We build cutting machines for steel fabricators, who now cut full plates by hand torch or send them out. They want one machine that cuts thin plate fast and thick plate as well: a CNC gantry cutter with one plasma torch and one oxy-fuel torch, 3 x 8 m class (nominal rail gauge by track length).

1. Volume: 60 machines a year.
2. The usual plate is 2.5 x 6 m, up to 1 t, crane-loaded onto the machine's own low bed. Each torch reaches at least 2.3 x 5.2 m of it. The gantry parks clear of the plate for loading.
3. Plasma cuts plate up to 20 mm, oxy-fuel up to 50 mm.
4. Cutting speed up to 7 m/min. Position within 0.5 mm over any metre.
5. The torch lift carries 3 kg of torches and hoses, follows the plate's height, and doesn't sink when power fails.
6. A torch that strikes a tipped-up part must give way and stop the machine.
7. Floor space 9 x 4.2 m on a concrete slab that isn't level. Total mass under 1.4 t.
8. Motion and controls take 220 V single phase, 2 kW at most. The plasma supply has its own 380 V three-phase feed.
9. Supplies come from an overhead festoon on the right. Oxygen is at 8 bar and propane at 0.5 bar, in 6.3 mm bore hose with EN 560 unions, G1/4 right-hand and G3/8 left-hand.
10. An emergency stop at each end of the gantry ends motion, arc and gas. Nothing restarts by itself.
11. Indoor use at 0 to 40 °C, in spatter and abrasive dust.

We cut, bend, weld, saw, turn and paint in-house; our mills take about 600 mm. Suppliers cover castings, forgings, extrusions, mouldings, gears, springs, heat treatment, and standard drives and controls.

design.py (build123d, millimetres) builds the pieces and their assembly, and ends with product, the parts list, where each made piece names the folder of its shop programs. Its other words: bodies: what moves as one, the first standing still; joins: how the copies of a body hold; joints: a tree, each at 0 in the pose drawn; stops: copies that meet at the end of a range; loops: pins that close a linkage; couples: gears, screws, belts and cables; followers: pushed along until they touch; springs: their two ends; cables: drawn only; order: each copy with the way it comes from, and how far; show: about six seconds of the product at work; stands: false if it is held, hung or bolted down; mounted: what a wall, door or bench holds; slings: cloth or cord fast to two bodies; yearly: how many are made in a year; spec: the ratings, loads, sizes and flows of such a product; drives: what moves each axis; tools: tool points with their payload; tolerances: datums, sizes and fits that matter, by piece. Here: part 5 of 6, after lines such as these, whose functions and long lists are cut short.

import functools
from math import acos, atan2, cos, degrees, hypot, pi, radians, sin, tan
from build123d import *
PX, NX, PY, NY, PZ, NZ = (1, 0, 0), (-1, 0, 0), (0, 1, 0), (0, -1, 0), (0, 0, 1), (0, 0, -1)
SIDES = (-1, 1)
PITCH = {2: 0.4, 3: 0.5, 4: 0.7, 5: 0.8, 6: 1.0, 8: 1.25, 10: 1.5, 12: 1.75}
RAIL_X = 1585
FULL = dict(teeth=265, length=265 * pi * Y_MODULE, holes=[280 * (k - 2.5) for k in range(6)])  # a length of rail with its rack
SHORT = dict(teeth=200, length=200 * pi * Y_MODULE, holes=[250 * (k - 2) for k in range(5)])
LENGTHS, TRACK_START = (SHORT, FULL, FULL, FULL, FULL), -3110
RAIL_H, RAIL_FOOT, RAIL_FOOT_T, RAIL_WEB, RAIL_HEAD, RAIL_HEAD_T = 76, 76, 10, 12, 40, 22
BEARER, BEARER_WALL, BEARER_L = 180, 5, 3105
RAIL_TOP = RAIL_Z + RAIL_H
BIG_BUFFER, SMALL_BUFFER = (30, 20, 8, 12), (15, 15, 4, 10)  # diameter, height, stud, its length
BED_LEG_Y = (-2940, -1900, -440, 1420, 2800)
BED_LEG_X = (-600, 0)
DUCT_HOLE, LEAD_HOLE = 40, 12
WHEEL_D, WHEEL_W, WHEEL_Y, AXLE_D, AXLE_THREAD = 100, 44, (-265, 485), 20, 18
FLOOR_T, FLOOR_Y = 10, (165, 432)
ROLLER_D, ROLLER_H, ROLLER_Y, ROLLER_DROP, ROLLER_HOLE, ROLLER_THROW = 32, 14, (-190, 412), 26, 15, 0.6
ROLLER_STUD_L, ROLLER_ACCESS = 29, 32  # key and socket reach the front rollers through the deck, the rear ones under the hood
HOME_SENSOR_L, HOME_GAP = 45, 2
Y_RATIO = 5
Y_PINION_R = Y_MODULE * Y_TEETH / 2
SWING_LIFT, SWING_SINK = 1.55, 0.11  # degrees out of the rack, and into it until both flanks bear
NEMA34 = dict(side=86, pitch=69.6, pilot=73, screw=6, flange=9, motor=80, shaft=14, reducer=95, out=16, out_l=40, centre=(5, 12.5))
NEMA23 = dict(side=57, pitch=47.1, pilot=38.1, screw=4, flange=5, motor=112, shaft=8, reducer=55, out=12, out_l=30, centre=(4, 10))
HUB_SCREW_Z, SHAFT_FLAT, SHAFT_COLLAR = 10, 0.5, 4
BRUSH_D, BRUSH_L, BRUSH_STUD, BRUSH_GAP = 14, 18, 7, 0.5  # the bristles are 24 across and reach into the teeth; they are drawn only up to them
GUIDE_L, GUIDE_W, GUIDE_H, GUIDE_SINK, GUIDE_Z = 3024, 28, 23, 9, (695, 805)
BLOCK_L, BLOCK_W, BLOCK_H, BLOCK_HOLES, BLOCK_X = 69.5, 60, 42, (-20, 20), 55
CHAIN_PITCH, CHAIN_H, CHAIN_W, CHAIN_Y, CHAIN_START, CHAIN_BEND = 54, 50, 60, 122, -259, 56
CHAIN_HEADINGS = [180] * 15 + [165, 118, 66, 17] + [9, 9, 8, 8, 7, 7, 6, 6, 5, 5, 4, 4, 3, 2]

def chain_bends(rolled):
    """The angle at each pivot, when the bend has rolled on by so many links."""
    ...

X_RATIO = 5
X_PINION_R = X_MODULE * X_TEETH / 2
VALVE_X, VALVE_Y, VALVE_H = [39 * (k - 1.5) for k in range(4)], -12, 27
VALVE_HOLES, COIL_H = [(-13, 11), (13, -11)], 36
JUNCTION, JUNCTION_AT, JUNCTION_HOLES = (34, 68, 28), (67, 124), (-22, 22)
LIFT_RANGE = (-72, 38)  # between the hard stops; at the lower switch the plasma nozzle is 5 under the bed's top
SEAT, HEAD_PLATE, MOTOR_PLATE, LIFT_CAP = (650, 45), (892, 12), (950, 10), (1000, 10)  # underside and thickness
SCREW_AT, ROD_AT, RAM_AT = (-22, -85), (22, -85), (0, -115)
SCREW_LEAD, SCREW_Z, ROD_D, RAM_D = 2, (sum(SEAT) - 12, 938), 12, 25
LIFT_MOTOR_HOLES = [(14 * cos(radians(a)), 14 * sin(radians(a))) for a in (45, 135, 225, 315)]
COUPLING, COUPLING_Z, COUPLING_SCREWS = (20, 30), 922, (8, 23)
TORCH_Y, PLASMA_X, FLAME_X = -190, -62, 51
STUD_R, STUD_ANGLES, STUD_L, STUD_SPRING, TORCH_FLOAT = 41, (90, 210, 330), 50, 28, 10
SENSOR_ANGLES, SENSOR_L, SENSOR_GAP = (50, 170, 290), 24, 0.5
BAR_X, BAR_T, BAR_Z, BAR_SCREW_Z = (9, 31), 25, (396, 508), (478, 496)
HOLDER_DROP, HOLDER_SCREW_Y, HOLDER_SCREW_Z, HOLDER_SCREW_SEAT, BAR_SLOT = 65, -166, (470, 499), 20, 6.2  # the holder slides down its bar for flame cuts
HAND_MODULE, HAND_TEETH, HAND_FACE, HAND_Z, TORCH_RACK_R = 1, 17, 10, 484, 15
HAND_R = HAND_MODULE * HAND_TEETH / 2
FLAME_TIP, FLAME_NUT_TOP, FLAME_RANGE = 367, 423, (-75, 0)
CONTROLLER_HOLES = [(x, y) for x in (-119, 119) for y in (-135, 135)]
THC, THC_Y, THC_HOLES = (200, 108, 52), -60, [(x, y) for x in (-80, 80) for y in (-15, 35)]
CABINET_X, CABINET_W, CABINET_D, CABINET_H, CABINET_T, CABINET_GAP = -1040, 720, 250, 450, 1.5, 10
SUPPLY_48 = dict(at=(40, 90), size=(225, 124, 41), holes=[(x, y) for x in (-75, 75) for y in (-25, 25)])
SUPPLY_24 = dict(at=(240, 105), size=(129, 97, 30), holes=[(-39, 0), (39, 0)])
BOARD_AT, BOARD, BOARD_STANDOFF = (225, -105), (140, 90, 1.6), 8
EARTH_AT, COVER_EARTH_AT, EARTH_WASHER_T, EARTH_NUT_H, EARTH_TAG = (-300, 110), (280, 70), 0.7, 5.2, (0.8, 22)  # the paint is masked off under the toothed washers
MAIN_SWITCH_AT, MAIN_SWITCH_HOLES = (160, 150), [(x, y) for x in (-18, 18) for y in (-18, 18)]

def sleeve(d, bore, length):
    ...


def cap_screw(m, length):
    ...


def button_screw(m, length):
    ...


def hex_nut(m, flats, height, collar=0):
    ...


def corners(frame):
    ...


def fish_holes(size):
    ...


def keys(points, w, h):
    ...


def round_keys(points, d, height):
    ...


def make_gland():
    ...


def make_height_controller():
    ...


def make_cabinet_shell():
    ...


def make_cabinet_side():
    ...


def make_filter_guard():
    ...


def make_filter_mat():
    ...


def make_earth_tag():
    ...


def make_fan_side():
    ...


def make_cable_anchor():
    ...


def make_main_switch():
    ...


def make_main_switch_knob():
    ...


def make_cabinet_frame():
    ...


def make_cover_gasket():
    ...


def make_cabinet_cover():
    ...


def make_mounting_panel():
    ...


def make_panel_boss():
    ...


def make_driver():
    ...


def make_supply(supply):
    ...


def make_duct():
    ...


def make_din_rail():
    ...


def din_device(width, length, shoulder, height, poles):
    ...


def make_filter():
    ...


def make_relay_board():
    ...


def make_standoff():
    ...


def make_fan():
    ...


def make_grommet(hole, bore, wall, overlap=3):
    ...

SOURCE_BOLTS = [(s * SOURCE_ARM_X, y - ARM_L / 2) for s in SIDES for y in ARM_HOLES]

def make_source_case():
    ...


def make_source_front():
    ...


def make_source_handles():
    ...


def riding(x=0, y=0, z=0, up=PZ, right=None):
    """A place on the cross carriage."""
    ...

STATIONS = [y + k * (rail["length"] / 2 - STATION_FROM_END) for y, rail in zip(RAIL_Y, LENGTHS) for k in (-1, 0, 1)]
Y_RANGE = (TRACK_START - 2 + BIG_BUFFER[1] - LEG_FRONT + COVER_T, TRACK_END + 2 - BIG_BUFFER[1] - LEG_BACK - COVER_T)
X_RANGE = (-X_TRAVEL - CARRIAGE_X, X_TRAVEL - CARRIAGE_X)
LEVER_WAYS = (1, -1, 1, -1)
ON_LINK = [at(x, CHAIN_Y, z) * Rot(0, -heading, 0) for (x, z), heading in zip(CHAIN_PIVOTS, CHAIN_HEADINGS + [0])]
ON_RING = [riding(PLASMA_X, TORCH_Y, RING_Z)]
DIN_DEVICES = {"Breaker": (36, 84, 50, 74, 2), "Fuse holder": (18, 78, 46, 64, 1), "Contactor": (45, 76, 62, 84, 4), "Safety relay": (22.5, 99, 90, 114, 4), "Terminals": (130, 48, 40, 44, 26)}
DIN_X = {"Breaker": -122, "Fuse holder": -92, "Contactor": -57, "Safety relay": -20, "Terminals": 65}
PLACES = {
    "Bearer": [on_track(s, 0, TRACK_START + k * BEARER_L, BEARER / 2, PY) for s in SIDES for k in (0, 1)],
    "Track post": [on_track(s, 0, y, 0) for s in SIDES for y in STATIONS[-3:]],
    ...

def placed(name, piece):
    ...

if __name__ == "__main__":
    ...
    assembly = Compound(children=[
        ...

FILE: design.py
        *placed("Stop button nut", hex_nut(22, 27, 6)),  # Stop button nut
        *placed("Gland", make_gland()),  # Gland
        *placed("Gland nut", hex_nut(16, 22, 5)),  # Gland nut
        *placed("Height controller", make_height_controller()),  # Height controller
        *placed("Height controller screw", button_screw(4, 8)),  # Height controller screw
        *placed("Voltage displays", keys([(-62, -10), (-62, 10)], 32, 13)),  # Voltage displays
        *placed("Height knobs", round_keys([(-26, 9), (6, -9), (38, 9)], 14, 14)),  # Height knobs
        *placed("Height keys", keys([(-28, -9), (6, 11), (80, -9), (80, 9)], 12, 8)),  # Height keys
        *placed("Cabinet shell", make_cabinet_shell()),  # Cabinet shell
        *placed("Fan side", make_fan_side()),  # Fan side
        *placed("Cabinet side", make_cabinet_side()),  # Cabinet side
        *placed("Cabinet frame", make_cabinet_frame()),  # Cabinet frame
        *placed("Cover gasket", make_cover_gasket()),  # Cover gasket
        *placed("Cabinet cover", make_cabinet_cover()),  # Cabinet cover
        *placed("Cabinet cover screw", button_screw(5, 10)),  # Cabinet cover screw
        *placed("Arm screw", cap_screw(8, 16)),  # Arm screw
        *placed("Cabinet nut", hex_nut(8, 13, 6.8, 2.4)),  # Cabinet nut
        *placed("Earth screw", cap_screw(6, 20)),  # Earth screw
        *placed("Earth nut", hex_nut(6, 10, 5.2)),  # Earth nut
        *placed("Earth washer", sleeve(11, 6.4, EARTH_WASHER_T)),  # Earth washer
        *placed("Earth tag", make_earth_tag()),  # Earth tag
        *placed("Cable anchor", make_cable_anchor()),  # Cable anchor
        *placed("Main switch", make_main_switch()),  # Main switch
        *placed("Main switch knob", make_main_switch_knob()),  # Main switch knob
        *placed("Main switch screw", button_screw(4, 16)),  # Main switch screw
        *placed("Grommet", make_grommet(DUCT_HOLE, 32, CABINET_T)),  # Grommet
        *placed("Panel boss", make_panel_boss()),  # Panel boss
        *placed("Mounting panel", make_mounting_panel()),  # Mounting panel
        *placed("Panel screw", button_screw(6, 12)),  # Panel screw
        *placed("Stepper driver", make_driver()),  # Stepper driver
        *placed("Drive supply", make_supply(SUPPLY_48)),  # Drive supply
        *placed("Control supply", make_supply(SUPPLY_24)),  # Control supply
        *placed("Top hat screw", button_screw(4, 6)),  # Top hat screw
        *placed("Wire duct", make_duct()),  # Wire duct
        *placed("Top hat rail", make_din_rail()),  # Top hat rail
        *placed("Breaker", din_device(*DIN_DEVICES["Breaker"])),  # Breaker
        *placed("Fuse holder", din_device(*DIN_DEVICES["Fuse holder"])),  # Fuse holder
        *placed("Contactor", din_device(*DIN_DEVICES["Contactor"])),  # Contactor
        *placed("Safety relay", din_device(*DIN_DEVICES["Safety relay"])),  # Safety relay
        *placed("Terminals", din_device(*DIN_DEVICES["Terminals"])),  # Terminals
        *placed("Mains filter", make_filter()),  # Mains filter
        *placed("Device screw", button_screw(4, 8)),  # Device screw
        *placed("Standoff", make_standoff()),  # Standoff
        *placed("Relay board", make_relay_board()),  # Relay board
        *placed("Board screw", button_screw(3, 6)),  # Board screw
        *placed("Fan", make_fan()),  # Fan
        *placed("Fan screw", cap_screw(4, 45)),  # Fan screw
        *placed("Fan nut", hex_nut(4, 7, 3.2, 1.8)),  # Fan nut
        *placed("Filter guard", make_filter_guard()),  # Filter guard
        *placed("Filter mat", make_filter_mat()),  # Filter mat
        *placed("Outlet screw", button_screw(4, 20)),  # Outlet screw
        *placed("Plasma source", make_source_case()),  # Plasma source
        *placed("Source front", make_source_front()),  # Source front
        *placed("Source handles", make_source_handles()),  # Source handles
    ])


# ---------------------------------------------------------------- the product

STEEL, SHEET, ALLOY = "mild steel S235", "steel DC01", "aluminium 6061-T6"
YELLOW, GREY, BLACK, OXIDE, BED_PAINT = "#f2a60a paint", "#8b8d8f paint", "#1c1c1c paint", "#74472c paint", "#47413e paint"
BLACKENED, ZINC, GROUND, ANODISED, CLEAR_ANODISED = "blackened steel", "zinc steel", "ground steel", "black anodised aluminium", "anodised aluminium"
WHEEL_BEARING, SCREW_BEARING, PINION_BEARING = "BEARING 6204 2RS", "BEARING 6000 2RS", "BEARING 6805 2RS"
ROLLER = "track roller 32 x 14 on a long stud M12, with eccentric collar 15"

LONG_MOTOR, LONG_REDUCER = "NEMA 34 stepper motor 86 x 80, 4.5 N m, 4.2 A", "planetary reducer 86, 5:1, output 16, 50 N m"
CROSS_MOTOR, CROSS_REDUCER = "NEMA 23 stepper motor 57 x 112, 3 N m, 4.2 A", "planetary reducer 57, 5:1, output 12, 20 N m"
LIFT_MOTOR, LEAD_SCREW = "gear motor 36 mm, 24 V 1.6 A, 1000 rpm, 0.2 N m", "lead screw Tr12 x 2 with machined ends and bronze flange nut"
GUIDE, CHAIN = "profile rail 30, low, 3024 long, with two short sealed blocks", "cable chain 44 x 44, pitch 54, radius 58, with end brackets and their tie combs"
LIMIT_SWITCH, MICROSWITCH = "roller lever limit switch 250 V 5 A, two-way, with return spring", "subminiature microswitch with roller lever, 20 x 10, 250 V 5 A"
VALVE, PILOT = "solenoid valve 2/2 for oxygen and fuel gas, 24 V 6 W, 10 bar", "pilot burner tube with needle valve"
PLASMA_TORCH, FLAME_TORCH = "machine plasma torch 130 A with consumables", "machine cutting torch 28 mm with rack and flashback arrestors"
CNC, HEIGHT_CONTROL = "CNC cutting controller with screen and keypad, 24 V 25 W", "arc voltage height controller 24 V 50 W"
STOP_STATION, AIR_FILTER = "emergency stop station, mushroom 40, latching, 2 NC, 250 V 6 A", "fan filter 120 with guard and washable mat"
PLASMA_SOURCE, MAIN_SWITCH = "inverter plasma source 130 A, 380 V three phase", "rotary cam switch 16 A 400 V, 0-1, 2-pole, plate 48 x 48"


def made(folder, material, finish):
    return {"folder": folder, "material": material, "finish": finish}


def bought(name, material, finish, grams, threads=(), **more):
    return {"bought": name, "material": material, "finish": finish, "grams": grams, **({"threads": threads} if threads else {}), **more}


def screw(name):
    return {"bought": name, "finish": BLACKENED}


def rubber(name, grams):
    return bought(f"rubber {name}", "rubber", "black rubber", grams)


def female(d, starts, way, depth, pitch=None):
    return [{"male": False, "d": d, "pitch": pitch or PITCH[d], "from": start, "to": [a + depth * b for a, b in zip(start, way)]} for start in starts]


def male(*sizes):
    return [{**thread, "male": True} for thread in female(*sizes)]


def hub_thread(frame):
    return female(frame["screw"], [(frame["shaft"] / 2, 0, -HUB_SCREW_Z)], PX, 0.6 * frame["shaft"])


def centre_thread(frame):
    return female(frame["centre"][0], [(0, 0, -frame["out_l"])], PZ, frame["centre"][1])


def reducer_threads(frame):
    return female(frame["screw"], [(x, y, 0) for x, y in corners(frame)], PZ, 12) + female(frame["screw"], [(x, y, frame["reducer"]) for x, y in corners(frame)], NZ, 13)


TOOTHED_WASHER = bought("serrated washer DIN 6798 A M6", "spring steel", ZINC, 0.4)
PIECES = {
    "Bearer": made("bearer", STEEL, OXIDE),
    "Track post": made("track_post", STEEL, OXIDE),
    "Rail pad": made("rail_pad", STEEL, OXIDE),
    "Rail shim": made("rail_shim", SHEET, ZINC),
    "Rail": bought("machined guide rail, 17 kg/m, head 40, 1665 long", "rail steel", "#4b4a3c steel", 28500, female(8, fish_holes(FULL), PX, RAIL_WEB)),
    "Short rail": bought("machined guide rail, 17 kg/m, head 40, 1256 long", "rail steel", "#4b4a3c steel", 21500, female(8, fish_holes(SHORT), PX, RAIL_WEB)),
    "Rail clamp": made("rail_clamp", STEEL, BLACKENED),
    "Clamp screw": screw("ISO4762 M10x30"),
    "Push screw": screw("ISO4762 M6x45"),
    "Long rack": made("long_rack", "steel C45", BLACKENED),
    "Short rack": made("short_rack", "steel C45", BLACKENED),
    "Long rack screw": screw("ISO4762 M6x20"),
    "Fishplate": made("fishplate", STEEL, BLACKENED),
    "Fishplate screw": screw("ISO4762 M8x20"),
    "End stop": made("end_stop", STEEL, BLACK),
    "End stop screw": screw("ISO4762 M8x30"),
    "Track buffer": bought("rubber buffer 30 x 20, stud M8", "rubber", "black rubber", 30, male(8, [(0, 0, 0)], NZ, BIG_BUFFER[3])),
    "Dog spacer": made("dog_spacer", STEEL, ZINC),
    "Dog": made("dog", STEEL, ZINC),
    "Dog screw": screw("ISO4762 M8x100"),
    "Home flag": made("home_flag", STEEL, ZINC),
    "Home flag screw": screw("ISO4762 M8x30"),
    "Bed side": made("bed_side", STEEL, BED_PAINT),
    "Bed cross member": made("bed_cross_member", STEEL, BED_PAINT),
    "Bed spine": made("bed_spine", STEEL, BED_PAINT),
    "Bed leg": made("bed_leg", STEEL, BED_PAINT),
    "Bed prop": made("bed_prop", STEEL, OXIDE),
    "Earth lug": made("earth_lug", STEEL, BED_PAINT),
    "Ring terminal": bought("crimp ring terminal M8, 25 mm2", "copper", "copper", 10),
    "Lug screw": {"bought": "ISO4762 M8x10"},
    "Switch plate": made("switch_plate", STEEL, GREY),
    "Inner plate": made("inner_plate", STEEL, GREY),
    "Outer plate": made("outer_plate", STEEL, GREY),
    "Console deck": made("console_deck", STEEL, GREY),
    "Deck": made("deck", STEEL, GREY),
    "Riser": made("riser", STEEL, GREY),
    "Saddle": made("saddle", STEEL, GREY),
    "Bulkhead": made("bulkhead", STEEL, GREY),
    "Roller bar": made("roller_bar", STEEL, GREY),
    "Drive floor": made("drive_floor", STEEL, GREY),
    "Hood bar": made("hood_bar", STEEL, GREY),
    "Hood": made("hood", SHEET, GREY),
    "Hood screw": screw("ISO7380 M5x10"),
    "End cover": made("end_cover", SHEET, GREY),
    "End cover screw": screw("ISO7380 M5x10"),
    "Scraper": made("scraper", "steel C45", BLACKENED),
    "Scraper screw": screw("ISO10642 M5x16"),
    "Rail keeper": made("rail_keeper", STEEL, GREY),
    "Rail keeper screw": screw("ISO4762 M8x16"),
    "Wheel": made("wheel", "alloy steel 42CrMo4", BLACKENED),
    "Wheel bearing inner": bought(WHEEL_BEARING, "bearing steel", GROUND, 32),
    "Wheel bearing outer": bought(WHEEL_BEARING, "bearing steel", GROUND, 78),
    "Circlip": bought("bore circlip DIN 472 47 x 1.75", "spring steel", BLACKENED, 7, flexible=True),
    "Axle": made("axle", "steel C45", BLACKENED),
    "Short spacer": made("short_spacer", STEEL, ZINC),
    "Long spacer": made("long_spacer", STEEL, ZINC),
    "Axle washer": bought("large washer ISO 7093 M8", "steel", BLACKENED, 6),
    "Axle screw": screw("ISO7380 M8x16"),
    "Roller stud": bought(ROLLER, "bearing steel", BLACKENED, 85, male(12, [(0, 0, ROLLER_STUD_L)], NZ, ROLLER_STUD_L - FLOOR_T)),
    "Side roller": bought(ROLLER, "bearing steel", GROUND, 62),
    "Roller washer": {"bought": "ISO7089 M12"},
    "Roller nut": {"bought": "ISO7040 M12"},
    "Deck plug": rubber("blanking grommet 32, groove 8", 11),
    "Home sensor": bought("inductive sensor M12 x 1, 4 mm, 24 V", "brass", "nickel", 25, male(12, [(0, 0, 0)], PZ, HOME_SENSOR_L, 1)),
    "Home sensor washer": {"bought": "ISO7089 M12"},
    "Home sensor nut": bought("sensor nut M12 x 1", "brass", "nickel", 4, female(12, [(0, 0, 0)], PZ, 4, 1)),
    "Swing plate": made("swing_plate", STEEL, ZINC),
    "Pivot bush": made("pivot_bush", "phosphor bronze", "bronze"),
    "Pivot screw": screw("ISO4762 M8x25"),
    "Mesh spring": made("mesh_spring", "spring steel", BLACKENED),
    "Mesh screw": screw("ISO4762 M6x70"),
    "Mesh washer": {"bought": "ISO7089 M6"},
    "Long reducer": bought(LONG_REDUCER, "steel", "aluminium", 1900, reducer_threads(NEMA34)),
    "Long reducer output": bought(LONG_REDUCER, "steel", GROUND, 450, centre_thread(NEMA34)),
    "Long reducer input": bought(LONG_REDUCER, "steel", GROUND, 150, hub_thread(NEMA34)),
    "Long motor": bought(LONG_MOTOR, "laminated steel", BLACK, 1850),
    "Long rotor": bought(LONG_MOTOR, "steel", GROUND, 550),
    "Long hub screw": screw("ISO4026 M6x6"),
    "Long motor screw": screw("ISO4762 M6x20"),
    "Long reducer screw": screw("ISO4762 M6x30"),
    "Long pinion": made("long_pinion", "steel C45", BLACKENED),
    "Long key": bought("parallel key DIN 6885 A 5 x 5 x 28", "steel", "steel", 5),
    "Long pinion screw": screw("ISO4762 M5x40"),
    "End washer": bought("shaft end washer 5.3 x 20 x 2", "steel", BLACKENED, 4.5),
    "Pinion housing": made("pinion_housing", ALLOY, "aluminium"),
    "Pinion bearing inner": bought(PINION_BEARING, "bearing steel", GROUND, 8),
    "Pinion bearing outer": bought(PINION_BEARING, "bearing steel", GROUND, 14),
    "Long brush": bought("round nylon brush 24 x 18 on twisted wire, stud M5, 54 long", "PA6", "black plastic", 7, male(5, [(0, 0, 0)], NZ, BRUSH_STUD)),
    "Limit switch": bought(LIMIT_SWITCH, "zinc", "#2460a8 paint", 85),
    "Limit switch head": bought(LIMIT_SWITCH, "zinc", BLACK, 40),
    "Limit switch lever": bought(LIMIT_SWITCH, "steel", ZINC, 20),
    "Limit switch screw": screw("ISO4762 M4x30"),
    "Beam": made("beam", STEEL, YELLOW),
    "Beam cap": made("beam_cap", STEEL, YELLOW),
    "Beam foot": made("beam_foot", STEEL, YELLOW),
    "Beam cheek": made("beam_cheek", STEEL, YELLOW),
    "Beam screw": screw("ISO4762 M10x20"),
    "Beam pin": {"bought": "ISO2338 10x20"},
    "Beam grommet": rubber("grommet 50 x 45, groove 6", 6),
    "Feed grommet": rubber("grommet 40 x 32, groove 6", 6),
    "Pedestal grommet": rubber("sleeve grommet 40 x 35, groove 28", 12),
    "Deck grommet": rubber("grommet 40 x 32, groove 8", 8),
    "Side grommet": rubber("grommet 12 x 5, groove 8", 2),
    "Face grommet": rubber("grommet 12 x 5, groove 6", 1),
    "Cap trim": rubber("edge trim, groove 4, 320 long", 14),
    "Bond washer": TOOTHED_WASHER,
    "Bond screw": {"bought": "ISO7380 M6x8"},
    "Arm": made("arm", STEEL, YELLOW),
    "Guide bed": bought("steel-filled levelling epoxy", "epoxy resin", YELLOW, 300),
    "Guide pad": made("guide_pad", STEEL, YELLOW),
    "Switch pad": made("switch_pad", STEEL, YELLOW),
    "Hose clip": bought("twin hose clip 2 x 13", "PA6", "black plastic", 5),
    "Hose clip screw": screw("ISO7380 M4x20"),
    "Stop station": bought(STOP_STATION, "PC", "#f2d00a plastic", 130),
    "Station button": bought(STOP_STATION, "PA6", "#d01c1c plastic", 25),
    "Voltage divider": bought("isolating arc voltage divider 100:1, 400 V, with cord grips", "potted electronics", "black plastic", 130),
    "Box screw": screw("ISO4762 M4x12"),
    "Guide": bought(GUIDE, "bearing steel", "#d9dadc steel", 13100),
    "Guide screw": screw("ISO4762 M6x25"),
    "Guide block": bought(GUIDE, "bearing steel", GROUND, 450, female(8, [(0, y, BLOCK_H) for y in BLOCK_HOLES], NZ, 12)),
    "Cross rack": made("cross_rack", "steel C45", "#3a3b3d steel"),
    "Cross rack screw": screw("ISO7380 M5x20"),
    "Cross stop": made("cross_stop", STEEL, BLACKENED),
    "Cross stop screw": screw("ISO4762 M6x35"),
    "Cross buffer": bought("rubber buffer 15 x 15, stud M4", "rubber", "black rubber", 5, male(4, [(0, 0, 0)], NZ, SMALL_BUFFER[3])),
    "Mast foot": made("mast_foot", STEEL, BED_PAINT),
    "Mast": made("mast", STEEL, BED_PAINT),
    "Mast arm": made("mast_arm", STEEL, BED_PAINT),
    "Mast cap": made("mast_cap", STEEL, BED_PAINT),
    "Eye bolt": bought("eye bolt DIN 580 M8", "steel", BLACKENED, 55, male(8, [(0, 0, 0)], NZ, 13)),
    "Mast screw": screw("ISO4762 M6x20"),
    "Chain link": bought(CHAIN, "PA6-GF30", "black plastic", 55),
    "Chain pivot": bought(CHAIN, "acetal (POM)", "#e8d530 plastic", 3),
    "Chain fixed end": bought(CHAIN, "PA6-GF30", "black plastic", 60),
    "Chain moving end": bought(CHAIN, "PA6-GF30", "black plastic", 60),
    "Chain screw": screw("ISO7380 M5x10"),
    "Chain bolt": screw("ISO7380 M5x16"),
    "Chain nut": {"bought": "ISO7040 M5"},
    "Carriage plate": made("carriage_plate", ALLOY, "aluminium"),
    "Block screw": screw("ISO4762 M8x20"),
    "Shelf": made("shelf", ALLOY, "aluminium"),
    "Shelf screw": screw("ISO4762 M6x25"),
    "Drive plate": made("drive_plate", ALLOY, "aluminium"),
    "Drive plate screw": screw("ISO4762 M6x20"),
    "Cross reducer": bought(CROSS_REDUCER, "steel", "aluminium", 595, reducer_threads(NEMA23)),
    "Cross reducer output": bought(CROSS_REDUCER, "steel", GROUND, 75, centre_thread(NEMA23)),
    "Cross reducer input": bought(CROSS_REDUCER, "steel", GROUND, 32, hub_thread(NEMA23)),
    "Cross motor": bought(CROSS_MOTOR, "laminated steel", BLACK, 1250),
    "Cross rotor": bought(CROSS_MOTOR, "steel", GROUND, 350),
    "Cross hub screw": screw("ISO4026 M4x4"),
    "Cross motor screw": screw("ISO4762 M4x16"),
    "Cross reducer screw": screw("ISO4762 M4x16"),
    "Cross pinion": made("cross_pinion", "steel C45", BLACKENED),
    "Cross key": bought("parallel key DIN 6885 A 4 x 4 x 20", "steel", "steel", 2.4),
    "Cross pinion screw": screw("ISO4026 M5x5"),
    "Cross brush": bought("round nylon brush 24 x 18 on twisted wire, stud M5, 30 long", "PA6", "black plastic", 5, male(5, [(0, 0, 0)], NZ, BRUSH_STUD)),
    "Valve bracket": made("valve_bracket", STEEL, BLACK),
    "Bracket screw": screw("ISO4762 M6x12"),
    "Manifold": made("manifold", "brass C360", BLACK),
    "Manifold screw": screw("ISO4762 M5x10"),
    "Manifold plug": bought("brass screw plug M10 with thread sealant", "brass", "brass", 5, male(10, [(0, 0, 0)], NZ, 10)),
    "Hose tail": bought("oxygen union EN 560 G1/4 right-hand, tail 6.3, nipple M10 x 1 with oxygen-safe sealant", "brass", "brass", 48, male(10, [(0, 0, 0)], NZ, 8, 1)),
    "Fuel tail": bought("fuel gas union EN 560 G3/8 left-hand, tail 6.3, nipple M10 x 1 with sealant", "brass", "brass", 58, male(10, [(0, 0, 0)], NZ, 8, 1)),
    "Gas valve": bought(VALVE, "brass", "nickel", 170, male(6, [(0, 0, VALVE_H + COIL_H + 6)], NZ, 6.5)),
    "Valve coil": bought(VALVE, "copper in epoxy", "black plastic", 90),
    "Coil nut": {"bought": "DIN1587 M6"},
    "Junction box": bought("junction box with 16 terminals, 24 V, cord grips and brass inserts M4", "PA6", "black plastic", 45, female(4, [(0, y, 0) for y in JUNCTION_HOLES], PZ, 7)),
    "Junction box screw": screw("ISO7380 M4x8"),
    "Valve screw": screw("ISO4762 M4x35"),
    "Spark unit": bought("spark ignition unit 24 V 5 W", "potted electronics", "black plastic", 140),
    "Spark unit screw": screw("ISO4762 M4x40"),
    "Oil distributor": bought("oil distributor with nipple, 4 outlets", "brass", "brass", 95),
    "Oil distributor screw": screw("ISO4762 M4x25"),
    "Lifter back": made("lifter_back", ALLOY, ANODISED),
    "Lifter screw": screw("ISO4762 M6x16"),
    "Lifter plate screw": screw("ISO10642 M5x16"),
    "Lifter pin": {"bought": "ISO2338 4x12"},
    "Lifter seat": made("lifter_seat", ALLOY, ANODISED),
    "Bearing plate": made("bearing_plate", ALLOY, ANODISED),
    "Motor plate": made("motor_plate", ALLOY, ANODISED),
    "Lifter cap": made("lifter_cap", ALLOY, ANODISED),
    "Lifter cover": made("lifter_cover", SHEET, BLACK),
    "Lifter cover screw": screw("ISO7380 M4x8"),
    "Ram bush": bought("linear ball bush LM25UU 25 x 40 x 59", "bearing steel", GROUND, 220),
    "Screw bush": bought("sintered bronze bush 8 x 12 x 12", "sintered bronze", "bronze", 5),
    "Rod bush": bought("linear ball bush LM12LUU 12 x 21 x 57", "bearing steel", GROUND, 80),
    "Guide rod": made("guide_rod", "hardened shaft steel", GROUND),
    "Lead screw": bought(LEAD_SCREW, "stainless steel 303", "steel", 195, male(10, [(0, 0, sum(HEAD_PLATE) - SCREW_Z[0])], PZ, 10)),
    "Lead nut": bought(LEAD_SCREW, "bronze", "bronze", 55),
    "Lead nut screw": screw("ISO7380 M4x12"),
    "Screw bearing inner": bought(SCREW_BEARING, "bearing steel", GROUND, 6),
    "Screw bearing outer": bought(SCREW_BEARING, "bearing steel", GROUND, 13),
    "Keeper washer": bought("large washer ISO 7093 M4", "steel", ZINC, 0.8),
    "Keeper screw": screw("ISO7380 M4x12"),
    "Bearing shim": bought("shim ring 10 x 14 x 1", "steel", "steel", 0.6),
    "Bearing nut": screw("ISO4035 M10"),
    "Coupling": bought("flexible beam coupling 20 x 30, bores 8 and 8, 1 N m", "aluminium", "aluminium", 18, female(4, [(COUPLING[0] / 2, 0, z) for z in COUPLING_SCREWS], NX, 6)),
    "Coupling screw": screw("ISO4026 M4x6"),
    "Lift motor": bought(LIFT_MOTOR, "steel", BLACK, 330, female(3, [(x, y, 0) for x, y in LIFT_MOTOR_HOLES], PZ, 7)),
    "Lift motor shaft": bought(LIFT_MOTOR, "steel", GROUND, 12),
    "Lift motor screw": screw("ISO4762 M3x16"),
    "Microswitch": bought(MICROSWITCH, "PBT", "black plastic", 2),
    "Microswitch leaf": bought(MICROSWITCH, "stainless spring steel 301", "steel", 0.25),
    "Microswitch screw": screw("ISO4762 M2x12"),
    "Nut block": made("nut_block", ALLOY, "aluminium"),
    "Striker": made("striker", STEEL, ZINC),
    "Striker screw": screw("ISO10642 M3x16"),
    "Ram": made("ram", "hardened shaft steel", GROUND),
    "Ram screw": screw("ISO4762 M8x20"),
    "Ram set screw": screw("ISO4026 M6x8"),
    "Boot": bought("sewn bellows boot 27 x 40, 50 to 200 long", "fabric", "black fabric", 25),
    "Torch block": made("torch_block", ALLOY, "aluminium"),
    "Torch block screw": screw("ISO4762 M6x30"),
    "Collision ring": made("collision_ring", ALLOY, CLEAR_ANODISED),
    "Ring screw": screw("ISO4762 M6x30"),
    "Collision sensor": bought("inductive sensor M8 x 1, short, 24 V, closed on metal", "brass", "nickel", 8, male(8, [(0, 0, 0)], PZ, SENSOR_L, 1)),
    "Sensor nut": {"bought": "ISO4035 M8x1"},
    "Clamp stud": screw("ROD M4x50"),
    "Torch clamp": made("torch_clamp", ALLOY, CLEAR_ANODISED),
    "Stud spring": made("stud_spring", "spring steel", BLACKENED),
    "Stud washer": bought("large washer ISO 7093 M4", "steel", ZINC, 0.8),
    "Stud nut": {"bought": "ISO10511 M4"},
    "Torch sleeve": made("torch_sleeve", "phenolic laminate", "#c9c6b0 plastic"),
    "Torch clamp screw": screw("ISO4762 M5x20"),
    "Plasma torch": bought(PLASMA_TORCH, "stainless steel", "#8d8f90 steel", 520),
    "Plasma cap": bought(PLASMA_TORCH, "bakelite", "black plastic", 60),
    "Plasma nozzle": bought(PLASMA_TORCH, "copper", "copper", 35),
    "Swirl ring": bought(PLASMA_TORCH, "ceramic", "white plastic", 10),
    "Electrode": bought(PLASMA_TORCH, "copper with a hafnium tip", "copper", 20),
    "Holder bar": made("holder_bar", STEEL, BLACKENED),
    "Holder bar screw": screw("ISO4762 M6x65"),
    "Flame holder": made("flame_holder", ALLOY, "aluminium"),
    "Flame holder screw": screw("ISO4762 M6x50"),
    "Nut plate": made("nut_plate", STEEL, BLACKENED),
    "Hand pinion": made("hand_pinion", "free-cutting steel 11SMnPb30", ZINC),
    "Thrust washer": bought("thrust washer 10 x 18 x 1", "bronze", "bronze", 1.5),
    "Friction washer": {"bought": "DIN137 M8"},
    "Friction nut": {"bought": "ISO7040 M8"},
    "Handwheel": made("handwheel", ALLOY, "aluminium"),
    "Handwheel screw": screw("ISO4026 M4x4"),
    "Flame torch": bought(FLAME_TORCH, "brass", "brass", 1050, male(22, [(0, 0, FLAME_NUT_TOP)], NZ, 25, 1.5)),
    "Flame nozzle": bought("cutting nozzle with its nut M22 x 1.5", "brass", "brass", 150, female(22, [(0, 0, FLAME_NUT_TOP)], NZ, 25, 1.5)),
    "Pilot arm": made("pilot_arm", ALLOY, "aluminium"),
    "Pilot arm screw": screw("ISO4762 M4x8"),
    "Pilot set screw": screw("ISO4026 M4x6"),
    "Pilot valve": bought(PILOT, "brass", "brass", 110, male(8, [(0, 0, 425)], PZ, 10)),
    "Pilot knob": bought(PILOT, "PA6", "#c41e2a plastic", 3),
    "Pilot nozzle": bought("pilot burner nozzle M8, bent", "brass", "brass", 35, female(8, [(0, 0, 425)], PZ, 10)),
    "Spark electrode": bought("spark electrode, ceramic 6 x 78", "ceramic", "white plastic", 9),
    "Column": made("column", STEEL, GREY),
    "Column flange": made("column_flange", STEEL, GREY),
    "Column screw": screw("ISO4762 M6x12"),
    "Console grommet": rubber("grommet 40 x 32, groove 12", 9),
    "Console shell": made("console_shell", SHEET, BLACK),
    "Console left side": made("console_left_side", SHEET, BLACK),
    "Console right side": made("console_right_side", SHEET, BLACK),
    "Vent mat": bought("filter foam mat 72 x 214 x 5 with self-adhesive hook tape", "open-cell filter foam", "grey fabric", 3.4),
    "Console floor": made("console_floor", STEEL, BLACK),
    "Console frame": made("console_frame", STEEL, BLACK),
    "Console cover": made("console_cover", SHEET, BLACK),
    "Console cover screw": screw("ISO7380 M5x10"),
    "Controller": bought(CNC, "steel and electronics", "#232325 paint", 2700, female(4, [(x, y, 0) for x, y in CONTROLLER_HOLES], PZ, 7)),
    "Controller screw": screw("ISO7380 M4x8"),
    "Bezel": bought(CNC, "ABS", "#e6e6e6 plastic", 20),
    "Screen": bought(CNC, "glass", "#a9b8bc plastic", 50),
    "Keypad": bought(CNC, "PET", "white plastic", 9),
    "Jog keys": bought(CNC, "PET", "#2e9aa6 plastic", 2),
    "Soft keys": bought(CNC, "PET", "#77777a plastic", 2),
    "Start key": bought(CNC, "PET", "#3f9a62 plastic", 0.5),
    "Halt key": bought(CNC, "PET", "#cc4058 plastic", 0.5),
    "Cancel key": bought(CNC, "PET", "#a8505c plastic", 0.3),
    "USB stick": bought("USB stick", "zinc", "brass", 9),
    "Toggle switch": bought("toggle switch 250 V 6 A, bush M12 x 0.75", "steel and bakelite", "nickel", 18, male(12, [(0, 0, 0)], PZ, 8, 0.75)),
    "Toggle nut": bought("panel nut M12 x 0.75", "brass", "nickel", 2, female(12, [(0, 0, 0)], PZ, 2.5, 0.75)),
    "Stop button": bought("emergency stop 22 mm, mushroom 40, latching, 2 NC, 250 V 6 A", "PA6", "#d01c1c plastic", 55, male(22, [(0, 0, 0)], NZ, 16, 1.5)),
    "Reset button": bought("push button 22 mm, flush, momentary, 1 NO, 24 V", "PA6", "#2460c8 plastic", 30, male(22, [(0, 0, 0)], NZ, 16, 1.5)),
    "Stop button nut": bought("panel nut M22 x 1.5", "PA6", "black plastic", 3, female(22, [(0, 0, 0)], PZ, 6, 1.5)),
    "Gland": bought("cable gland M16 x 1.5", "PA6", "black plastic", 6, male(16, [(0, 0, 0)], NZ, 8, 1.5)),
    "Gland nut": bought("lock nut M16 x 1.5", "PA6", "black plastic", 1.5, female(16, [(0, 0, 0)], PZ, 5, 1.5)),
    "Height controller": bought(HEIGHT_CONTROL, "steel and electronics", "#2b2b2b paint", 900, female(4, [(x, y, 0) for x, y in THC_HOLES], PZ, 8)),
    "Height controller screw": screw("ISO7380 M4x8"),
    "Voltage displays": bought(HEIGHT_CONTROL, "PC", "#e4e4e4 plastic", 2),
    "Height knobs": bought(HEIGHT_CONTROL, "ABS", "black plastic", 6),
    "Height keys": bought(HEIGHT_CONTROL, "silicone", "#d0d0d0 plastic", 1),
    "Cabinet shell": made("cabinet_shell", SHEET, BLACK),
    "Fan side": made("fan_side", SHEET, BLACK),
    "Cabinet side": made("cabinet_side", SHEET, BLACK),
    "Cabinet frame": made("cabinet_frame", STEEL, BLACK),
    "Cover gasket": bought("self-adhesive EPDM foam strip 18 x 3", "EPDM foam", "black rubber", 18),
    "Cabinet cover": made("cabinet_cover", SHEET, BLACK),
    "Cabinet cover screw": screw("ISO7380 M5x10"),
    "Arm screw": screw("ISO4762 M8x16"),
    "Cabinet nut": {"bought": "ISO7040 M8"},
    "Earth screw": {"bought": "ISO4762 M6x20"},
    "Earth nut": {"bought": "ISO4032 M6"},
    "Earth washer": TOOTHED_WASHER,
    "Earth tag": bought("crimp ring terminal M6, 2.5 mm2", "copper", "copper", 1.5),
    "Cable anchor": made("cable_anchor", STEEL, BLACK),
    "Main switch": bought(MAIN_SWITCH, "PA6", "black plastic", 60, female(4, [(x, y, -CABINET_T) for x, y in MAIN_SWITCH_HOLES], NZ, 12)),
    "Main switch knob": bought(MAIN_SWITCH, "ABS", "#d01c1c plastic", 17),
    "Main switch screw": screw("ISO7380 M4x16"),
    "Grommet": rubber("grommet 40 x 32, groove 1.5", 5),
    "Panel boss": made("panel_boss", STEEL, BLACK),
    "Mounting panel": made("mounting_panel", ALLOY, "aluminium"),
    "Panel screw": screw("ISO7380 M6x12"),
    "Stepper driver": bought("stepper driver 24 to 80 V, 7.2 A peak", "aluminium and electronics", "#30343a paint", 520),
    "Drive supply": bought("enclosed power supply 48 V 600 W, 12.5 A, 225 x 124 x 41", "aluminium and electronics", "aluminium", 950, female(4, [(x, y, 0) for x, y in SUPPLY_48["holes"]], PZ, 5)),
    "Control supply": bought("enclosed power supply 24 V 150 W, 6.5 A", "aluminium and electronics", "aluminium", 420, female(4, [(x, y, 0) for x, y in SUPPLY_24["holes"]], PZ, 5)),
    "Top hat screw": screw("ISO7380 M4x6"),
    "Wire duct": bought("slotted wire duct 40 x 40", "PVC", "#5470b8 plastic", 170),
    "Top hat rail": bought("top hat rail EN 60715 35 x 7.5", "steel", ZINC, 108),
    "Breaker": bought("circuit breaker 2 pole C10, 230 V", "PA6", "white plastic", 210),
    "Fuse holder": bought("fuse holder 10 x 38 with fuse 6 A", "PA6", "white plastic", 60),
    "Contactor": bought("contactor 3 pole 12 A with NC mirror contact, coil 24 V 3 W with diode", "PA6", "#55585c plastic", 330),
    "Safety relay": bought("safety relay 24 V 2 W, two channels, monitored manual reset, 3 NO", "PA6", "#f2d00a plastic", 190),
    "Terminals": bought("row of 26 three-level rail terminals, 500 V 20 A, the first earthed to the rail", "PA6", "#9a9c9e plastic", 390),
    "Mains filter": bought("mains filter 250 V 10 A", "steel and electronics", "nickel", 220),
    "Device screw": screw("ISO7380 M4x8"),
    "Standoff": bought("hexagon standoff M3 x 8, male and female", "brass", "brass", 1.6, male(3, [(0, 0, 0)], NZ, 6) + female(3, [(0, 0, BOARD_STANDOFF)], NZ, 6)),
    "Relay board": made("relay_board", "FR4", "green plastic"),
    "Board screw": screw("ISO7380 M3x6"),
    "Fan": bought("fan 120 x 25, 24 V 3 W", "PBT", "black plastic", 150),
    "Fan screw": screw("ISO4762 M4x45"),
    "Fan nut": {"bought": "ISO10511 M4"},
    "Filter guard": bought(AIR_FILTER, "ABS", "black plastic", 60),
    "Filter mat": bought(AIR_FILTER, "open-cell filter foam", "grey fabric", 3),
    "Outlet screw": screw("ISO7380 M4x20"),
    "Plasma source": bought(PLASMA_SOURCE, "steel and electronics", "#1558b8 paint", 36000, female(8, [(x, y, 0) for x, y in SOURCE_BOLTS], PZ, 14)),
    "Source front": bought(PLASMA_SOURCE, "ABS V0", "black plastic", 1700),
    "Source handles": bought(PLASMA_SOURCE, "aluminium", "aluminium", 290),
}

def every(*names):
    """All copies of these pieces."""
    return [f"{name}-{k + 1}" for name in names for k in range(len(PLACES[name]))]


def share(k, parts, *names):
    """The k-th of so many equal shares of each piece's copies: one side's, or one wheel's."""
    return [copy for name in names for copy in every(name)[k * len(PLACES[name]) // parts:(k + 1) * len(PLACES[name]) // parts]]


def one(name, k=0):
    return f"{name}-{k + 1}"


def place_of(copy):
    name, number = copy.rsplit("-", 1)
    return PLACES[name][int(number) - 1]


def run_of(first, last):
    """The pieces from first to last, as they stand in PLACES."""
    names = list(PLACES)
    return names[names.index(first):names.index(last) + 1]


def axis_of(copy):
    return [round(v, 6) + 0.0 for v in place_of(copy).z_axis.direction]


def hinge(name, on, copy, **more):
    return {"name": name, "type": "hinge", "on": on, "moves": name, "at": list(place_of(copy).position), "axis": axis_of(copy), **more}


HANDS = ("left", "right")
LINKS = range(len(CHAIN_HEADINGS))
MOVING = {
    **{f"{hand} swing plate": share(k, 2, "Swing plate", "Long reducer", "Long motor", "Long motor screw", "Long reducer screw", "Pinion housing", "Pinion bearing outer", "Long brush", "Mesh screw", "Mesh washer") for k, hand in enumerate(HANDS)},
    **{f"{hand} pinion": share(k, 2, "Long reducer output", "Long pinion", "Long key", "Long pinion screw", "End washer", "Pinion bearing inner") for k, hand in enumerate(HANDS)},
    **{f"{hand} rotor": share(k, 2, "Long rotor", "Long reducer input", "Long hub screw") for k, hand in enumerate(HANDS)},
    **{f"wheel {k + 1}": share(k, 4, "Wheel", "Wheel bearing outer", "Circlip") for k in range(4)},
    **{f"side roller {k + 1}": [one("Side roller", k)] for k in range(4)},
    **{f"switch lever {k + 1}": [one("Limit switch lever", k)] for k in range(4)},
    **{f"lift switch {k + 1}": [one("Microswitch leaf", k)] for k in range(2)},
    **{f"link {k + 1}": [one("Chain link", k), one("Chain pivot", k)] for k in LINKS},
    "cross pinion": every("Cross reducer output", "Cross pinion", "Cross key", "Cross pinion screw"),
    "cross rotor": every("Cross rotor", "Cross reducer input", "Cross hub screw"),
    "lead screw": every("Lead screw", "Screw bearing inner", "Bearing shim", "Bearing nut", "Coupling", "Coupling screw", "Lift motor shaft"),
    "handwheel": every("Hand pinion", "Friction nut", "Handwheel", "Handwheel screw"),
    "flame torch": every(*run_of("Flame torch", "Spark electrode")),
    "flame holder": every("Flame holder", "Flame holder screw", "Nut plate", "Thrust washer", "Friction washer"),
    "plasma torch": every("Torch clamp", *run_of("Torch sleeve", "Electrode")),
}


def rest_of(copies):
    taken = {copy for body in MOVING.values() for copy in body}
    return [copy for copy in copies if copy not in taken]


MOVING["ram"] = rest_of(every("Lead nut", "Lead nut screw", "Rod bush", *(name for name in run_of("Nut block", "Spark electrode") if name != "Boot")))
MOVING["carriage"] = rest_of(every("Guide block", "Chain moving end", "Chain bolt", "Chain nut", *run_of("Carriage plate", "Boot")) + every("Chain pivot")[-1:])
MOVING["gantry"] = rest_of(every(*run_of("Switch plate", "Source handles")))

JOINTS = [
    {"name": "Y", "type": "slide", "on": "track", "moves": "gantry", "at": [-RAIL_X, 0, RAIL_TOP], "axis": PY, "range": Y_RANGE},
    {"name": "X", "type": "slide", "on": "gantry", "moves": "carriage", "at": list(riding(0, -GUIDE_H, GUIDE_Z[1]).position), "axis": PX, "range": X_RANGE},
    {"name": "Z", "type": "slide", "on": "carriage", "moves": "ram", "at": list(riding(*RAM_AT, SEAT[0]).position), "axis": PZ, "range": LIFT_RANGE},
    {"name": "holder height", "type": "slide", "on": "ram", "moves": "flame holder", "at": list(riding(BAR_X[1], HOLDER_SCREW_Y, HAND_Z).position), "axis": PZ, "range": (-HOLDER_DROP, 0), "holds_by": ["Flame holder-1", "Holder bar-1"]},
    {"name": "flame height", "type": "slide", "on": "flame holder", "moves": "flame torch", "at": list(riding(FLAME_X, TORCH_Y, HAND_Z).position), "axis": PZ, "range": FLAME_RANGE},
    {"name": "torch float", "type": "slide", "on": "ram", "moves": "plasma torch", "at": list(ON_RING[0].position), "axis": PZ, "range": (0, TORCH_FLOAT), "holds_by": "load"},
    hinge("handwheel", "flame holder", "Hand pinion-1", range=[degrees(-z / HAND_R) for z in FLAME_RANGE[::-1]], holds_by=["Friction washer-1", "Friction nut-1"]),
    hinge("lead screw", "carriage", "Screw bearing inner-1"),
    hinge("cross pinion", "carriage", "Cross reducer output-1"),
    hinge("cross rotor", "carriage", "Cross rotor-1"),
    *[hinge(f"{hand} swing plate", "gantry", one("Pivot bush", 2 * k), range=sorted((s * SWING_SINK, -s * SWING_LIFT))) for k, (s, hand) in enumerate(zip(SIDES, HANDS))],
    *[hinge(f"{hand} pinion", f"{hand} swing plate", one("Long reducer output", k)) for k, hand in enumerate(HANDS)],
    *[hinge(f"{hand} rotor", f"{hand} swing plate", one("Long rotor", k)) for k, hand in enumerate(HANDS)],
    *[hinge(f"wheel {k + 1}", "gantry", one("Wheel bearing outer", 2 * k + 1)) for k in range(4)],
    *[hinge(f"side roller {k + 1}", "gantry", one("Side roller", k)) for k in range(4)],
    *[hinge(f"switch lever {k + 1}", "gantry", one("Limit switch lever", k), range=sorted((0, 45 * s))) for k, s in enumerate(LEVER_WAYS)],
    *[hinge(f"lift switch {k + 1}", "carriage", one("Microswitch leaf", k), range=(-11, 0)) for k in range(2)],
    *[{"name": f"link {k + 1}", "type": "hinge", "on": f"link {k}" if k else "gantry", "moves": f"link {k + 1}", "at": list(ON_LINK[k].position), "axis": PY,
       "range": [-chain_bends(0)[k] - min(k, 3), CHAIN_BEND - chain_bends(0)[k]], "limp": True} for k in LINKS],
]

COUPLES = [
    *[{"follows": f"{hand} pinion", "drive": "Y", "ratio": s * degrees(1 / Y_PINION_R), "between": [one("Long pinion", k), one("Long rack", 4 * k + 1)]} for k, (s, hand) in enumerate(zip(SIDES, HANDS))],
    *[{"follows": f"{hand} rotor", "drive": f"{hand} pinion", "ratio": Y_RATIO, "between": [one("Long reducer input", k), one("Long reducer output", k)], "unit": True} for k, hand in enumerate(HANDS)],
    *[{"follows": f"wheel {k + 1}", "drive": "Y", "ratio": (-1 if k < 2 else 1) * degrees(2 / WHEEL_D), "between": [one("Wheel", k), one("Rail", k % 2 + k // 2 * 4)], "friction": True} for k in range(4)],
    *[{"follows": f"side roller {k + 1}", "drive": "Y", "ratio": (1 if k < 2 else -1) * degrees(2 / ROLLER_D), "between": [one("Side roller", k), one("Rail", k % 2)], "friction": True} for k in range(4)],
    {"follows": "cross pinion", "drive": "X", "ratio": -degrees(1 / X_PINION_R), "between": ["Cross pinion-1", "Cross rack-1"]},
    {"follows": "cross rotor", "drive": "cross pinion", "ratio": X_RATIO, "between": ["Cross reducer input-1", "Cross reducer output-1"], "unit": True},
    {"follows": "lead screw", "drive": "Z", "ratio": -360 / SCREW_LEAD, "between": ["Lead screw-1", "Lead nut-1"], "unit": True},
    {"follows": "flame height", "drive": "handwheel", "ratio": -radians(HAND_R), "between": ["Flame torch-1", "Hand pinion-1"]},
]

STOPS = [
    *[{"joint": "Y", "at": end, "between": [one("End cover", k), one("Track buffer", k)]} for k, end in enumerate(Y_RANGE)],
    *[{"joint": "X", "at": end, "between": ["Shelf-1", one("Cross buffer", k)]} for k, end in enumerate(X_RANGE)],
    *[{"joint": "Z", "at": end, "between": ["Nut block-1", stop]} for end, stop in zip(LIFT_RANGE, ("Ram bush-1", "Bearing plate-1"))],
    *[{"joint": "flame height", "at": end, "between": [stop, "Flame holder-1"]} for end, stop in zip(FLAME_RANGE, ("Flame torch-1", "Pilot arm-1"))],
    *[{"joint": "holder height", "at": end, "between": [stop, "Holder bar-1"]} for end, stop in zip((-HOLDER_DROP, 0), every("Flame holder screw"))],
    {"joint": "torch float", "at": 0, "between": ["Torch clamp-1", "Collision ring-1"]},
    *[{"joint": f"{hand} swing plate", "at": s * SWING_SINK, "between": [one("Long pinion", k), one("Long rack", 4 * k + 1)]} for k, (s, hand) in enumerate(zip(SIDES, HANDS))],
]


def joined(how, copies, *to):
    return [[copy, other, how] for copy in copies for other in to]


LEG_PLATES = [("Switch plate-1", "Outer plate-1", "Console deck-1"), ("Inner plate-1", "Outer plate-2", "Deck-1")]
LEG_TIES = ("Riser", "Saddle", "Bulkhead", "Roller bar", "Drive floor", "Hood bar")
PAD_SEATS = [seat for k in (0, 1) for seat in [one("Bearer", 2 * k + (y > TRACK_START + BEARER_L)) for y in STATIONS[:-3]] + share(k, 2, "Track post")]
THREAD_LOCKED = {  # what turns, or keeps a setting, goes in with medium thread lock
    "Long pinion screw": "Long reducer output", "Cross pinion screw": "Cross pinion", "Long hub screw": "Long reducer input", "Cross hub screw": "Cross reducer input", "Mesh screw": "Swing plate",
    "Axle screw": "Axle", "Coupling screw": "Coupling", "Bearing nut": "Lead screw", "Striker screw": "Nut block", "Ram set screw": "Nut block",
    "Torch block screw": "Torch block", "Clamp stud": "Collision ring", "Collision sensor": "Collision ring", "Handwheel screw": "Handwheel",
    "Long brush": "Pinion housing", "Cross brush": "Drive plate",
}
JOINS = [  # all welds are MAG fillets, stitched on sheet; the panel bosses are tacked on
    *[[pad, seat, "weld"] for pad, seat in zip(every("Rail pad"), PAD_SEATS)],
    *joined("weld", every("Bed cross member"), *every("Bed side")),
    *joined("weld", every("Bed cross member")[:2] + ["Bed prop-1"], "Bed spine-1"),
    *[[leg, seat, "weld"] for leg, seat in zip(every("Bed leg"), ["Bed side-1"] * len(BED_LEG_Y) + ["Bed side-2"] * len(BED_LEG_Y) + ["Bed cross member-3"] * len(BED_LEG_X))],
    *[[lug, seat, "weld"] for lug, seat in zip(every("Earth lug"), ("Bed side-1", "Bearer-1", "Bed side-2", "Bearer-3", "Bed cross member-1"))],
    *[join for k, (inner, outer, deck) in enumerate(LEG_PLATES) for join in joined("weld", [deck, *share(k, 2, *LEG_TIES)], inner, outer)],
    *joined("weld", ["Console deck-1", "Column flange-1"], "Column-1"),
    *joined("weld", every("Beam cap", "Beam foot", "Beam cheek", "Switch pad"), "Beam-1"),
    *[[bed, other, "glue"] for bed, pad in zip(every("Guide bed"), every("Guide pad")) for other in ("Beam-1", pad)],
    *joined("weld", ["Beam-1"], *every("Arm")),
    *joined("weld", every("Mast foot", "Mast arm", "Mast cap"), "Mast-1"),
    *joined("weld", every("Console shell", "Console floor", "Console frame"), "Console left side-1", "Console right side-1"),
    *joined("weld", every("Fan side", "Cabinet side", "Cabinet frame", "Panel boss", "Cable anchor"), "Cabinet shell-1"),
    *[[ring, one("Wheel", k // 2), "press"] for k, ring in enumerate(every("Wheel bearing outer"))],
    *[[ring, one("Pinion housing", k), "press"] for k, ring in enumerate(every("Pinion bearing outer"))],
    *[[pin, one("Beam foot", k // 2), "press"] for k, pin in enumerate(every("Beam pin"))],
    *joined("press", every("Lifter pin"), "Lifter back-1"),
    ["Screw bush-1", "Lifter seat-1", "press"],
    ["Ram bush-1", "Lifter seat-1", "glue"],  # ball bushes go in with retaining compound
    ["Rod bush-1", "Nut block-1", "glue"],
    ["Screw bearing outer-1", "Bearing plate-1", "press"],
    *joined("glue", ["Lifter seat-1", "Torch block-1"], "Boot-1"),  # the cuffs hold by self-adhesive hook tape, and pull off
    *joined("clamp", ["Torch clamp-1", "Plasma torch-1"], "Torch sleeve-1"),
    *joined("snap", every(*DIN_X), "Top hat rail-1"),
    *joined("snap", every("Beam grommet", "Feed grommet", "Pedestal grommet", "Face grommet"), "Beam-1"),
    *joined("snap", every("Side grommet"), "Switch plate-1"),
    *joined("snap", every("Deck grommet", "Deck plug"), "Console deck-1"),
    ["Console grommet-1", "Column flange-1", "snap"],
    ["Cap trim-1", "Beam cap-2", "snap"],
    ["Cover gasket-1", "Cabinet frame-1", "glue"],
    ["Vent mat-1", "Console left side-1", "glue"],  # by hook tape round the slots, so that they pull off for washing
    ["Vent mat-2", "Console right side-1", "glue"],
    *joined("snap", every("Grommet"), "Cabinet shell-1"),
    *[[one(name, k), one(seat, k * len(PLACES[seat]) // len(PLACES[name])), "glue"] for name, seat in THREAD_LOCKED.items() for k in range(len(PLACES[name]))],
    ["Pilot knob-1", "Pilot valve-1", "press"],  # on its splined spindle, as sold
    ["USB stick-1", "Controller-1", "press"],  # it is plugged in, and held by the socket's spring tabs
]


def put(copies, way=PZ, travel=60):
    return [{"put": list(copies), "from": list(way), "travel": travel}]


def each(copies, way=PZ, travel=60):
    return [step for copy in copies for step in put([copy], way, travel)]


def fit(copies, travel=40, sign=1):
    """Puts screws, nuts and the like along their own axes, those that point one way in one step."""
    ways = {}
    for copy in copies:
        ways.setdefault(tuple(sign * v + 0.0 for v in axis_of(copy)), []).append(copy)
    return [step for way, same in ways.items() for step in put(same, way, travel)]


def by_way_of(copies, *moves):
    """Puts copies in by several straight moves, given from their place outward."""
    return [{"put": list(copies), "path": [list(move) for move in moves]}]


def group(name, steps, way=PZ, travel=100):
    return [{"group": name, "steps": steps}, *put(["@" + name], way, travel)]


def drive_steps(name, k, parts, plate, housing=(), washer=()):
    """A rack drive, built on its plate."""
    get = lambda *pieces: share(k, parts, *(f"{name} {piece}" for piece in pieces))
    return [
        *put(get("reducer", "reducer output", "reducer input")), *put(get("motor", "rotor")), *fit(get("motor screw"), 120), *fit(get("hub screw"), 50), *put([plate], NZ),
        *put(get("key"), list(place_of(get("key")[0]).x_axis.direction), 10), *housing, *fit(get("reducer screw")), *put(get("pinion"), NZ, 80), *washer, *fit(get("pinion screw"), 45)]

def leg_steps(k):
    s, hand, (inner, outer, deck) = SIDES[k], HANDS[k], LEG_PLATES[k]
    get, out = lambda *names: share(k, 2, *names), (SIDES[k], 0, 0)
    steps = [*put([inner]), *each([deck, *get(*LEG_TIES)], out, 200), *put([outer], out)]
    steps += [] if k else [*put(["Column-1"]), *put(["Column flange-1"])]
    steps += [*put(get("Scraper"), NZ), *fit(get("Scraper screw"))]
    steps += [] if k else [*put(every("Roller stud", "Side roller"), NZ), *[step for name in ("Roller washer", "Roller nut") for step in by_way_of(every(name), (0, 0, 25), (0, 60, 0), (0, 0, -120))]]
    if k:
        steps += [*put(["Home sensor-1"], NZ), *each(["Home sensor washer-2", "Home sensor nut-2"], NZ, 20)]
        steps += [step for copy in ("Home sensor washer-1", "Home sensor nut-1") for step in by_way_of([copy], (0, 0, 35), (0, 60, 0), (0, 0, -120))]
    housing = [*put(get("Pinion housing"), NZ), *put(get("Pinion bearing inner", "Pinion bearing outer"), NZ, 20), *fit(get("Long brush"), 60)]
    steps += [{"group": f"{hand} drive", "steps": drive_steps("Long", k, 2, one("Swing plate", k), housing, put(get("End washer"), NZ, 20))}, *by_way_of([f"@{hand} drive"], (0, 0, 100), (0, 50, 0), (0, 0, 360))]
    steps += [step for name in ("Pivot bush", "Pivot screw") for step in by_way_of(get(name), (0, 0, 40), (0, 32, 0), (0, 0, 400))]
    steps += [*put(get("Mesh spring"), NZ), *fit(get("Mesh washer"), 10), *fit(get("Mesh screw"), 80)]
    for w in (2 * k, 2 * k + 1):
        rings = [[one("Wheel bearing inner", b), one("Wheel bearing outer", b)] for b in (2 * w, 2 * w + 1)]
        steps += group(f"wheel {w + 1} with its bearings", [*put([one("Wheel", w)]), *put(rings[0], out), *put(rings[1], out), *put([one("Circlip", w)], out, 20),
                                                            *put([one("Short spacer", w)], (-s, 0, 0)), *put([one("Long spacer", w)], out)], NZ, 120)
    return steps + [*put(get("Axle"), out, 200), *fit(get("Axle washer")), *fit(get("Axle screw"))]


def earth_steps(k):
    """The first nut locks the stud to the sheet, the second holds the tag."""
    return [step for copy in (one("Earth screw", k), one("Earth washer", k), one("Earth nut", k), one("Earth tag", k), one("Earth nut", k + 2)) for step in fit([copy], 25)]


LIFTER_STEPS = [
    *put(["Lifter seat-1"]), *put(every("Ram bush", "Screw bush", "Guide rod")),
    *group("ram with its block", [
        *put(["Nut block-1"]), *put(["Rod bush-1"]), *fit(["Striker-1"]), *fit(every("Striker screw")), *put(every("Lead screw", "Lead nut"), NZ, 300), *fit(every("Lead nut screw")),
        *put(["Ram-1"], NZ, 80), *fit(every("Ram screw", "Ram set screw"))], PZ, 250),
    *put(["Bearing plate-1"], PZ, 100), *put(every("Screw bearing inner", "Screw bearing outer"), PZ, 90), *fit(every("Keeper washer")), *fit(every("Keeper screw")),
    *each(every("Bearing shim", "Bearing nut", "Coupling"), PZ, 80),
    *group("lift motor on its plate", [*put(["Motor plate-1"]), *put(every("Lift motor", "Lift motor shaft")), *fit(every("Lift motor screw"))]),
    *fit(every("Coupling screw"), 15),
    *group("lifter back with its switches", [*put(["Lifter back-1"]), *put(every("Microswitch", "Microswitch leaf"), NY), *fit(every("Microswitch screw"))], PY),
    *put(["Lifter cap-1"], PZ, 80), *put(every("Lifter pin"), PY, 20), *fit(every("Lifter plate screw")),
]
HOLDER_STEPS = [
    *put(["Torch block-1"]), *put(["Holder bar-1"], NY), *fit(every("Holder bar screw"), 70), *put(["Flame holder-1"], PX), *put(["Nut plate-1"], NX), *fit(every("Flame holder screw"), 100),
    *put(["Thrust washer-1"], NY), *put(["Flame torch-1"], PZ, 160), *put(["Pilot arm-1"], NZ, 80), *fit(every("Pilot arm screw")), *put(["Flame nozzle-1"], NZ),
    *put(every("Pilot valve", "Pilot knob")), *put(["Pilot nozzle-1"], NZ), *put(["Spark electrode-1"], PZ, 100), *fit(every("Pilot set screw"), 15),
    *put(["Hand pinion-1"], NY, 90), *put(["Friction washer-1"], PY), *put(["Friction nut-1"], PY), *put(["Handwheel-1"], NY), *fit(["Handwheel screw-1"], 15),
    *put(["Collision ring-1"], NZ), *fit(every("Ring screw")), *put(every("Collision sensor"), NZ), *put(every("Sensor nut"), NZ), *put(every("Clamp stud")), *put(["Torch clamp-1"]), *put(every("Stud spring")), *put(every("Stud washer")), *put(every("Stud nut")),
    *put(["Torch sleeve-1"], PZ, 80), *put(every("Plasma torch", "Electrode", "Swirl ring"), PZ, 300), *put(every("Plasma cap", "Plasma nozzle"), NZ, 100), *fit(["Torch clamp screw-1"]),
]
CARRIAGE_STEPS = [
    *put(["Carriage plate-1"]), *put(["Shelf-1"], PY), *fit(every("Shelf screw")), *group("lifter", LIFTER_STEPS, NY), *fit(every("Lifter screw")),
    *put(["Lifter cover-1"], NY, 100), *fit(every("Lifter cover screw")),
    *group("cross drive", drive_steps("Cross", 0, 1, "Drive plate-1") + fit(every("Cross brush"))), *fit(every("Drive plate screw")),
    *group("valves", [*put(["Valve bracket-1"]), *put(["Manifold-1"]), *fit(every("Manifold screw", "Manifold plug", "Hose tail", "Fuel tail")), *put(every("Gas valve")), *fit(every("Valve screw")),
                      *put(every("Valve coil", "Junction box")), *fit(every("Coil nut", "Junction box screw"))]),
    *fit(every("Bracket screw"), 20), *put(every("Spark unit", "Oil distributor"), NY), *fit(every("Spark unit screw", "Oil distributor screw")),
]
CONSOLE_STEPS = [
    *put(["Console left side-1"]), *each(every("Console floor", "Console frame", "Console shell", "Console right side"), PX, 320),
    *[step for s, mat in zip(SIDES, every("Vent mat")) for step in by_way_of([mat], (-25 * s, 0, 0), (0, 150, 0))],
    *put(every(*run_of("Bezel", "Cancel key"), "Controller"), axis_of("Controller-1"), 80), *fit(every("Controller screw"), 15), *fit(["USB stick-1"]),
    *fit(every("Stop button", "Reset button", "Gland"), 60), *fit(every("Stop button nut"), 55), *fit(every("Toggle switch"), 30, -1), *fit(every("Toggle nut")),
    *[step for s, nut in zip(SIDES, every("Gland nut")) for step in by_way_of([nut], (40 * s, 0, 0), (0, 0, -40), (0, 80, 0))],
    *put(every("Height controller", *run_of("Voltage displays", "Height keys"))), *by_way_of(every("Height controller screw"), (0, 0, -40), (0, 130, 0)),
]
PANEL_STEPS = [
    *put(["Mounting panel-1"]), *put(every("Drive supply", "Control supply", "Stepper driver", "Wire duct", "Top hat rail", "Mains filter", "Standoff"), PY), *fit(every("Top hat screw", "Device screw")),
    *each(every(*DIN_X), PY), *put(["Relay board-1"], PY), *fit(every("Board screw")),
]
CABINET_STEPS = [
    *put(["Cabinet shell-1"]), *put(every("Panel boss"), PY), *put(every("Cable anchor")), *put(["Cabinet frame-1"], PY), *put(["Fan side-1"], NX), *put(["Cabinet side-1"], PX),
    *put(every("Grommet"), PY, 20), *earth_steps(0), *group("mounting panel", PANEL_STEPS, PY, 260), *fit(every("Panel screw")),
    *put(["Fan-1"], PX), *fit(share(0, 2, "Filter guard", "Filter mat")), *fit(every("Fan screw") + share(0, 2, "Fan nut"), 50), *put(["Main switch-1"], PX), *put(["Main switch knob-1"], NX), *fit(every("Main switch screw")),
    *put(["Cover gasket-1"], PY, 20),
]
GANTRY_STEPS = [
    *put(["Beam-1"]), *fit(every("Beam cap")), *put(every("Beam foot"), NZ), *put(every("Beam cheek", "Switch pad"), NY), *put(every("Arm"), PY),
    *[step for k, hand in enumerate(HANDS) for step in group(f"{hand} end carriage", leg_steps(k), NZ)], *fit(every("Beam screw")), *put(every("Beam pin"), NZ, 30),
]
ORDER = [
    *each(every("Bearer")), *put(every("Track post")), *put(every("Rail pad")), *put(every("Rail shim"), PZ, 20), *each(every("Short rail", "Rail")),
